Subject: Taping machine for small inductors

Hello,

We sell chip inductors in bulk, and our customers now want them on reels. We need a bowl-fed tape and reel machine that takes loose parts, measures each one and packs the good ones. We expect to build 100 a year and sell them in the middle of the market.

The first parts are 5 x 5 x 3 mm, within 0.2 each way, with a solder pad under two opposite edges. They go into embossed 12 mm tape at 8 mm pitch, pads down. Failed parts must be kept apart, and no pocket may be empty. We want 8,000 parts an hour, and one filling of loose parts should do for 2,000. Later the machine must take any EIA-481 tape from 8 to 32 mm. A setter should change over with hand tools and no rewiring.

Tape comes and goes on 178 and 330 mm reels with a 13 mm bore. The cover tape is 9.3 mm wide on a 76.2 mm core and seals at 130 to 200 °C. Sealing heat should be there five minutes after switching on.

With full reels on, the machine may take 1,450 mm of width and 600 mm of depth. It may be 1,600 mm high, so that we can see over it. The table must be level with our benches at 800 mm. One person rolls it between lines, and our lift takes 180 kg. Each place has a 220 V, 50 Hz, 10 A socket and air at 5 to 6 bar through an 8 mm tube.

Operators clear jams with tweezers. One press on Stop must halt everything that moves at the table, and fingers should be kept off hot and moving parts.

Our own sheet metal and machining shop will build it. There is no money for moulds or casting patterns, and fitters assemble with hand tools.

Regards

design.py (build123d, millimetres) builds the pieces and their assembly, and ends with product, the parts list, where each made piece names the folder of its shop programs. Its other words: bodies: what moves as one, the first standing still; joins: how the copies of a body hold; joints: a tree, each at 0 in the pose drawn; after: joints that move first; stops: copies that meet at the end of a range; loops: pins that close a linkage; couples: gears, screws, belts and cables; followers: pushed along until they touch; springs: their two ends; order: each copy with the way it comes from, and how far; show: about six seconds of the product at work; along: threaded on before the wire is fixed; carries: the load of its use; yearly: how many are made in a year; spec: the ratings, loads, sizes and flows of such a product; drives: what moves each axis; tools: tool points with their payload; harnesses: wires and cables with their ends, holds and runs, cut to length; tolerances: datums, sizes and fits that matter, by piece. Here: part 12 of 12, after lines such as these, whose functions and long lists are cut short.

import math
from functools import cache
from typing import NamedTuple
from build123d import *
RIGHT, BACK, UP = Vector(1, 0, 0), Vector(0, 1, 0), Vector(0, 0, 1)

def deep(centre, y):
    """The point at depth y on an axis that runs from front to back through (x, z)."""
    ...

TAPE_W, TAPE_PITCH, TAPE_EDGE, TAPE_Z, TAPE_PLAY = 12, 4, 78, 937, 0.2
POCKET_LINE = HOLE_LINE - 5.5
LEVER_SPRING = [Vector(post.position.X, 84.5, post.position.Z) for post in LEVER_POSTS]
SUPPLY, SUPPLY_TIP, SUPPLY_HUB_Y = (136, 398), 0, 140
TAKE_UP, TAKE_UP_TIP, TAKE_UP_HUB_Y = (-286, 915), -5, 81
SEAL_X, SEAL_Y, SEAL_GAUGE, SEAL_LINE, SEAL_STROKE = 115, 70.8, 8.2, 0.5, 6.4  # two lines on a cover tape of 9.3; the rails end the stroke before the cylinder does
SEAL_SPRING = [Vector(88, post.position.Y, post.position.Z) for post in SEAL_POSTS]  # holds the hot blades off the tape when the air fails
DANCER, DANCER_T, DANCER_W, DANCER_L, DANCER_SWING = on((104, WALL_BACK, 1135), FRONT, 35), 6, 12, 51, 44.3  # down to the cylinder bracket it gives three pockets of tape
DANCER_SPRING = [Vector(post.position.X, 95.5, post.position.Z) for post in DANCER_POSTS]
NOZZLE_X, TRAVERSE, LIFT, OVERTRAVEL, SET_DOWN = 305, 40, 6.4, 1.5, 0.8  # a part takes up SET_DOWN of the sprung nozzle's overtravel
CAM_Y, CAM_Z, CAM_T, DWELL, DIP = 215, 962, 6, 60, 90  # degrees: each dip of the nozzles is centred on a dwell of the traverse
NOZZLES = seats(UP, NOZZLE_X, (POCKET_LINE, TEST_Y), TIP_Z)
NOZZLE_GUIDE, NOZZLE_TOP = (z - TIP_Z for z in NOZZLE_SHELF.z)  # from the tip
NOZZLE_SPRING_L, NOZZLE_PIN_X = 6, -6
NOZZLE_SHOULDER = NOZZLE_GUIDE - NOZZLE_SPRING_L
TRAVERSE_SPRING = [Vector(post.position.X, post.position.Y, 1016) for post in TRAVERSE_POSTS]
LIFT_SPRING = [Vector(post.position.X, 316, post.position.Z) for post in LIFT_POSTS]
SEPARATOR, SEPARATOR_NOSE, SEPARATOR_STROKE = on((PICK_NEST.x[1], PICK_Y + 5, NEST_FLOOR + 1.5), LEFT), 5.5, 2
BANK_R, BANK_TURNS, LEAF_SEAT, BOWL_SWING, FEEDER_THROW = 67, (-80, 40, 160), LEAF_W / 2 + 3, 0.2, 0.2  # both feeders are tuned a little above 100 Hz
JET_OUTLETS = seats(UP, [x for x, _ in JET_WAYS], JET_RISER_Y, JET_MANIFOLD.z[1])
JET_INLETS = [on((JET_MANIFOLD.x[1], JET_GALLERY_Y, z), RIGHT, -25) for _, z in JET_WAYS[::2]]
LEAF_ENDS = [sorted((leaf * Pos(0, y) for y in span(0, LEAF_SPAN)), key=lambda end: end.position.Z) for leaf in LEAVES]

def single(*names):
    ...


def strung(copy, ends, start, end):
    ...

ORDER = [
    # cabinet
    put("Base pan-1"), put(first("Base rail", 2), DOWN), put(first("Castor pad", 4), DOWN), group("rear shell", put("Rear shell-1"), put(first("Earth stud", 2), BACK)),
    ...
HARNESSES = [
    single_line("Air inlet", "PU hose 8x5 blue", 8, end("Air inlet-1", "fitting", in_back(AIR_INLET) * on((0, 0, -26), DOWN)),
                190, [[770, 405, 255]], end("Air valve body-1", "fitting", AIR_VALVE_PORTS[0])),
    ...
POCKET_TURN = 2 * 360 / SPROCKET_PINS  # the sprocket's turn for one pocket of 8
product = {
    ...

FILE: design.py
    "springs": [strung("Lever spring-1", LEVER_SPRING, "frame", "pressure lever"), strung("Dancer spring-1", DANCER_SPRING, "frame", "dancer"),
                strung("Seal spring-1", SEAL_SPRING, "frame", "seal"), strung("Lift spring-1", LIFT_SPRING, "frame", "lift"),
                strung("Traverse spring-1", TRAVERSE_SPRING, "lift", "traverse"),
                *[{"copy": f"Nozzle spring-{k}", "from": [f"nozzle {k}", nozzle.position + UP * NOZZLE_SHOULDER],
                   "to": ["traverse", nozzle.position + UP * (NOZZLE_SHOULDER + NOZZLE_SPRING_L)]}
                  for k, nozzle in enumerate(NOZZLES, 1)],
                *[{"copy": f"Leaf spring-{k}", "from": ["frame", low.position], "to": ["bowl" if k < 7 else "linear feeder", high.position]}
                  for k, (low, high) in enumerate(LEAF_ENDS, 1)]],
    # The index is rated at what its belt carries, the camshaft at half the stepper's holding torque, the take-up at the slip of its clutch (6 N on an empty reel, which the index holds),
    # cylinders at 5 bar and at 6, the magnets at 0.6 T (190 N) and 0.3 T (26 N).
    "drives": [{"joint": "index", "by": ["Stepper motor stator-1", "Stepper motor shaft-1"], "rated": 0.25, "peak": 0.6, "speed": 720},
               {"joint": "camshaft", "by": ["Stepper motor stator-2", "Stepper motor shaft-2"], "rated": 0.6, "peak": 1.0, "speed": 1500},
               {"joint": "take-up", "by": single("Winder motor case", "Winder motor shaft"), "rated": 0.15, "peak": 0.2, "speed": 210},
               {"joint": "seal", "by": single("Seal cylinder body", "Seal cylinder rod"), "rated": 175, "peak": 210, "speed": 100},
               {"joint": "separator", "by": single("Separator body", "Separator pin"), "rated": 4, "peak": 5, "speed": 100},
               {"joint": "bowl", "by": single("Bowl magnet coil", "Bowl armature"), "rated": 4.5, "peak": 6, "speed": 125},
               {"joint": "linear feeder", "by": single("Feeder magnet coil", "Feeder armature"), "rated": 9, "peak": 20, "speed": 125}],
    "tools": [{"on": "Nozzle-1", "at": NOZZLES[0].position, "payload_kg": 0.005}, {"on": "Nozzle-2", "at": NOZZLES[1].position, "payload_kg": 0.005},
              {"on": "Take-up spindle-1", "at": deep(TAKE_UP, POCKET_LINE), "payload_kg": 2}, {"on": "Supply spindle-1", "at": deep(SUPPLY, POCKET_LINE), "payload_kg": 3}],
    "carries": [{"on": ["Take-up spindle-1"], "newtons": 20}, {"on": ["Supply spindle-1"], "newtons": 30}],
    "harnesses": [{"after": "Test plug-4", **harness} for harness in HARNESSES],
    "order": ORDER,
    "show": [step for k in range(3) for step in (
        {"move": {"camshaft": 360 * k + DWELL / 2, "seal": SEAL_STROKE, "bowl": BOWL_SWING, "linear feeder": FEEDER_THROW, "dancer": 0}, "seconds": 0.3},
        {"move": {"camshaft": 360 * k + DWELL, "seal": 0, "separator": SEPARATOR_STROKE, "bowl": -BOWL_SWING, "linear feeder": -FEEDER_THROW}, "seconds": 0.3},
        {"move": {"camshaft": 360 * (k + 1), "separator": 0, "bowl": 0, "linear feeder": 0, "dancer": DANCER_SWING / 3,
                  **{name: turn * (k + 1) for name, turn in (("index", POCKET_TURN), ("infeed", POCKET_TURN), ("take-up", 15), ("cover supply", 12), ("carrier supply", 9))}}, "seconds": 1.4})],
    "spec": {"size": [1180, 540, 1365], "grams": 160000, "volts": 220, "watts": 450, "bar": 6, "range_c": [120, 220], "hot": {"Cartridge heater-1": 240},
             "work": [{"drive": "camshaft", "by": "motor", "out": out, "travel": travel, "newtons": newtons, "rated": 600}
                      for out, travel, newtons in (("traverse", TRAVERSE, 10), ("lift", LIFT, 12))],
             "loads": [{"in": "Jet manifold-1", "bar": 6}],
             "flows": [{"of": "air", "bar": 5, "in": (JET_INLETS[k // 2] * Pos(0, 0, -7)).position, "out": (outlet * Pos(0, 0, -4.5)).position} for k, outlet in enumerate(JET_OUTLETS)]
             + [{"of": "air", "bar": -0.6, "in": nozzle.position + UP, "out": nozzle.position + UP * (NOZZLE_TOP + 4), "bore": 1} for nozzle in NOZZLES],
             "mates": [["Fixed rail-1", f"tape track {TAPE_W}"], ["Take-up spindle-1", "reel arbor"], ["Supply spindle-1", "reel arbor"]]},
}
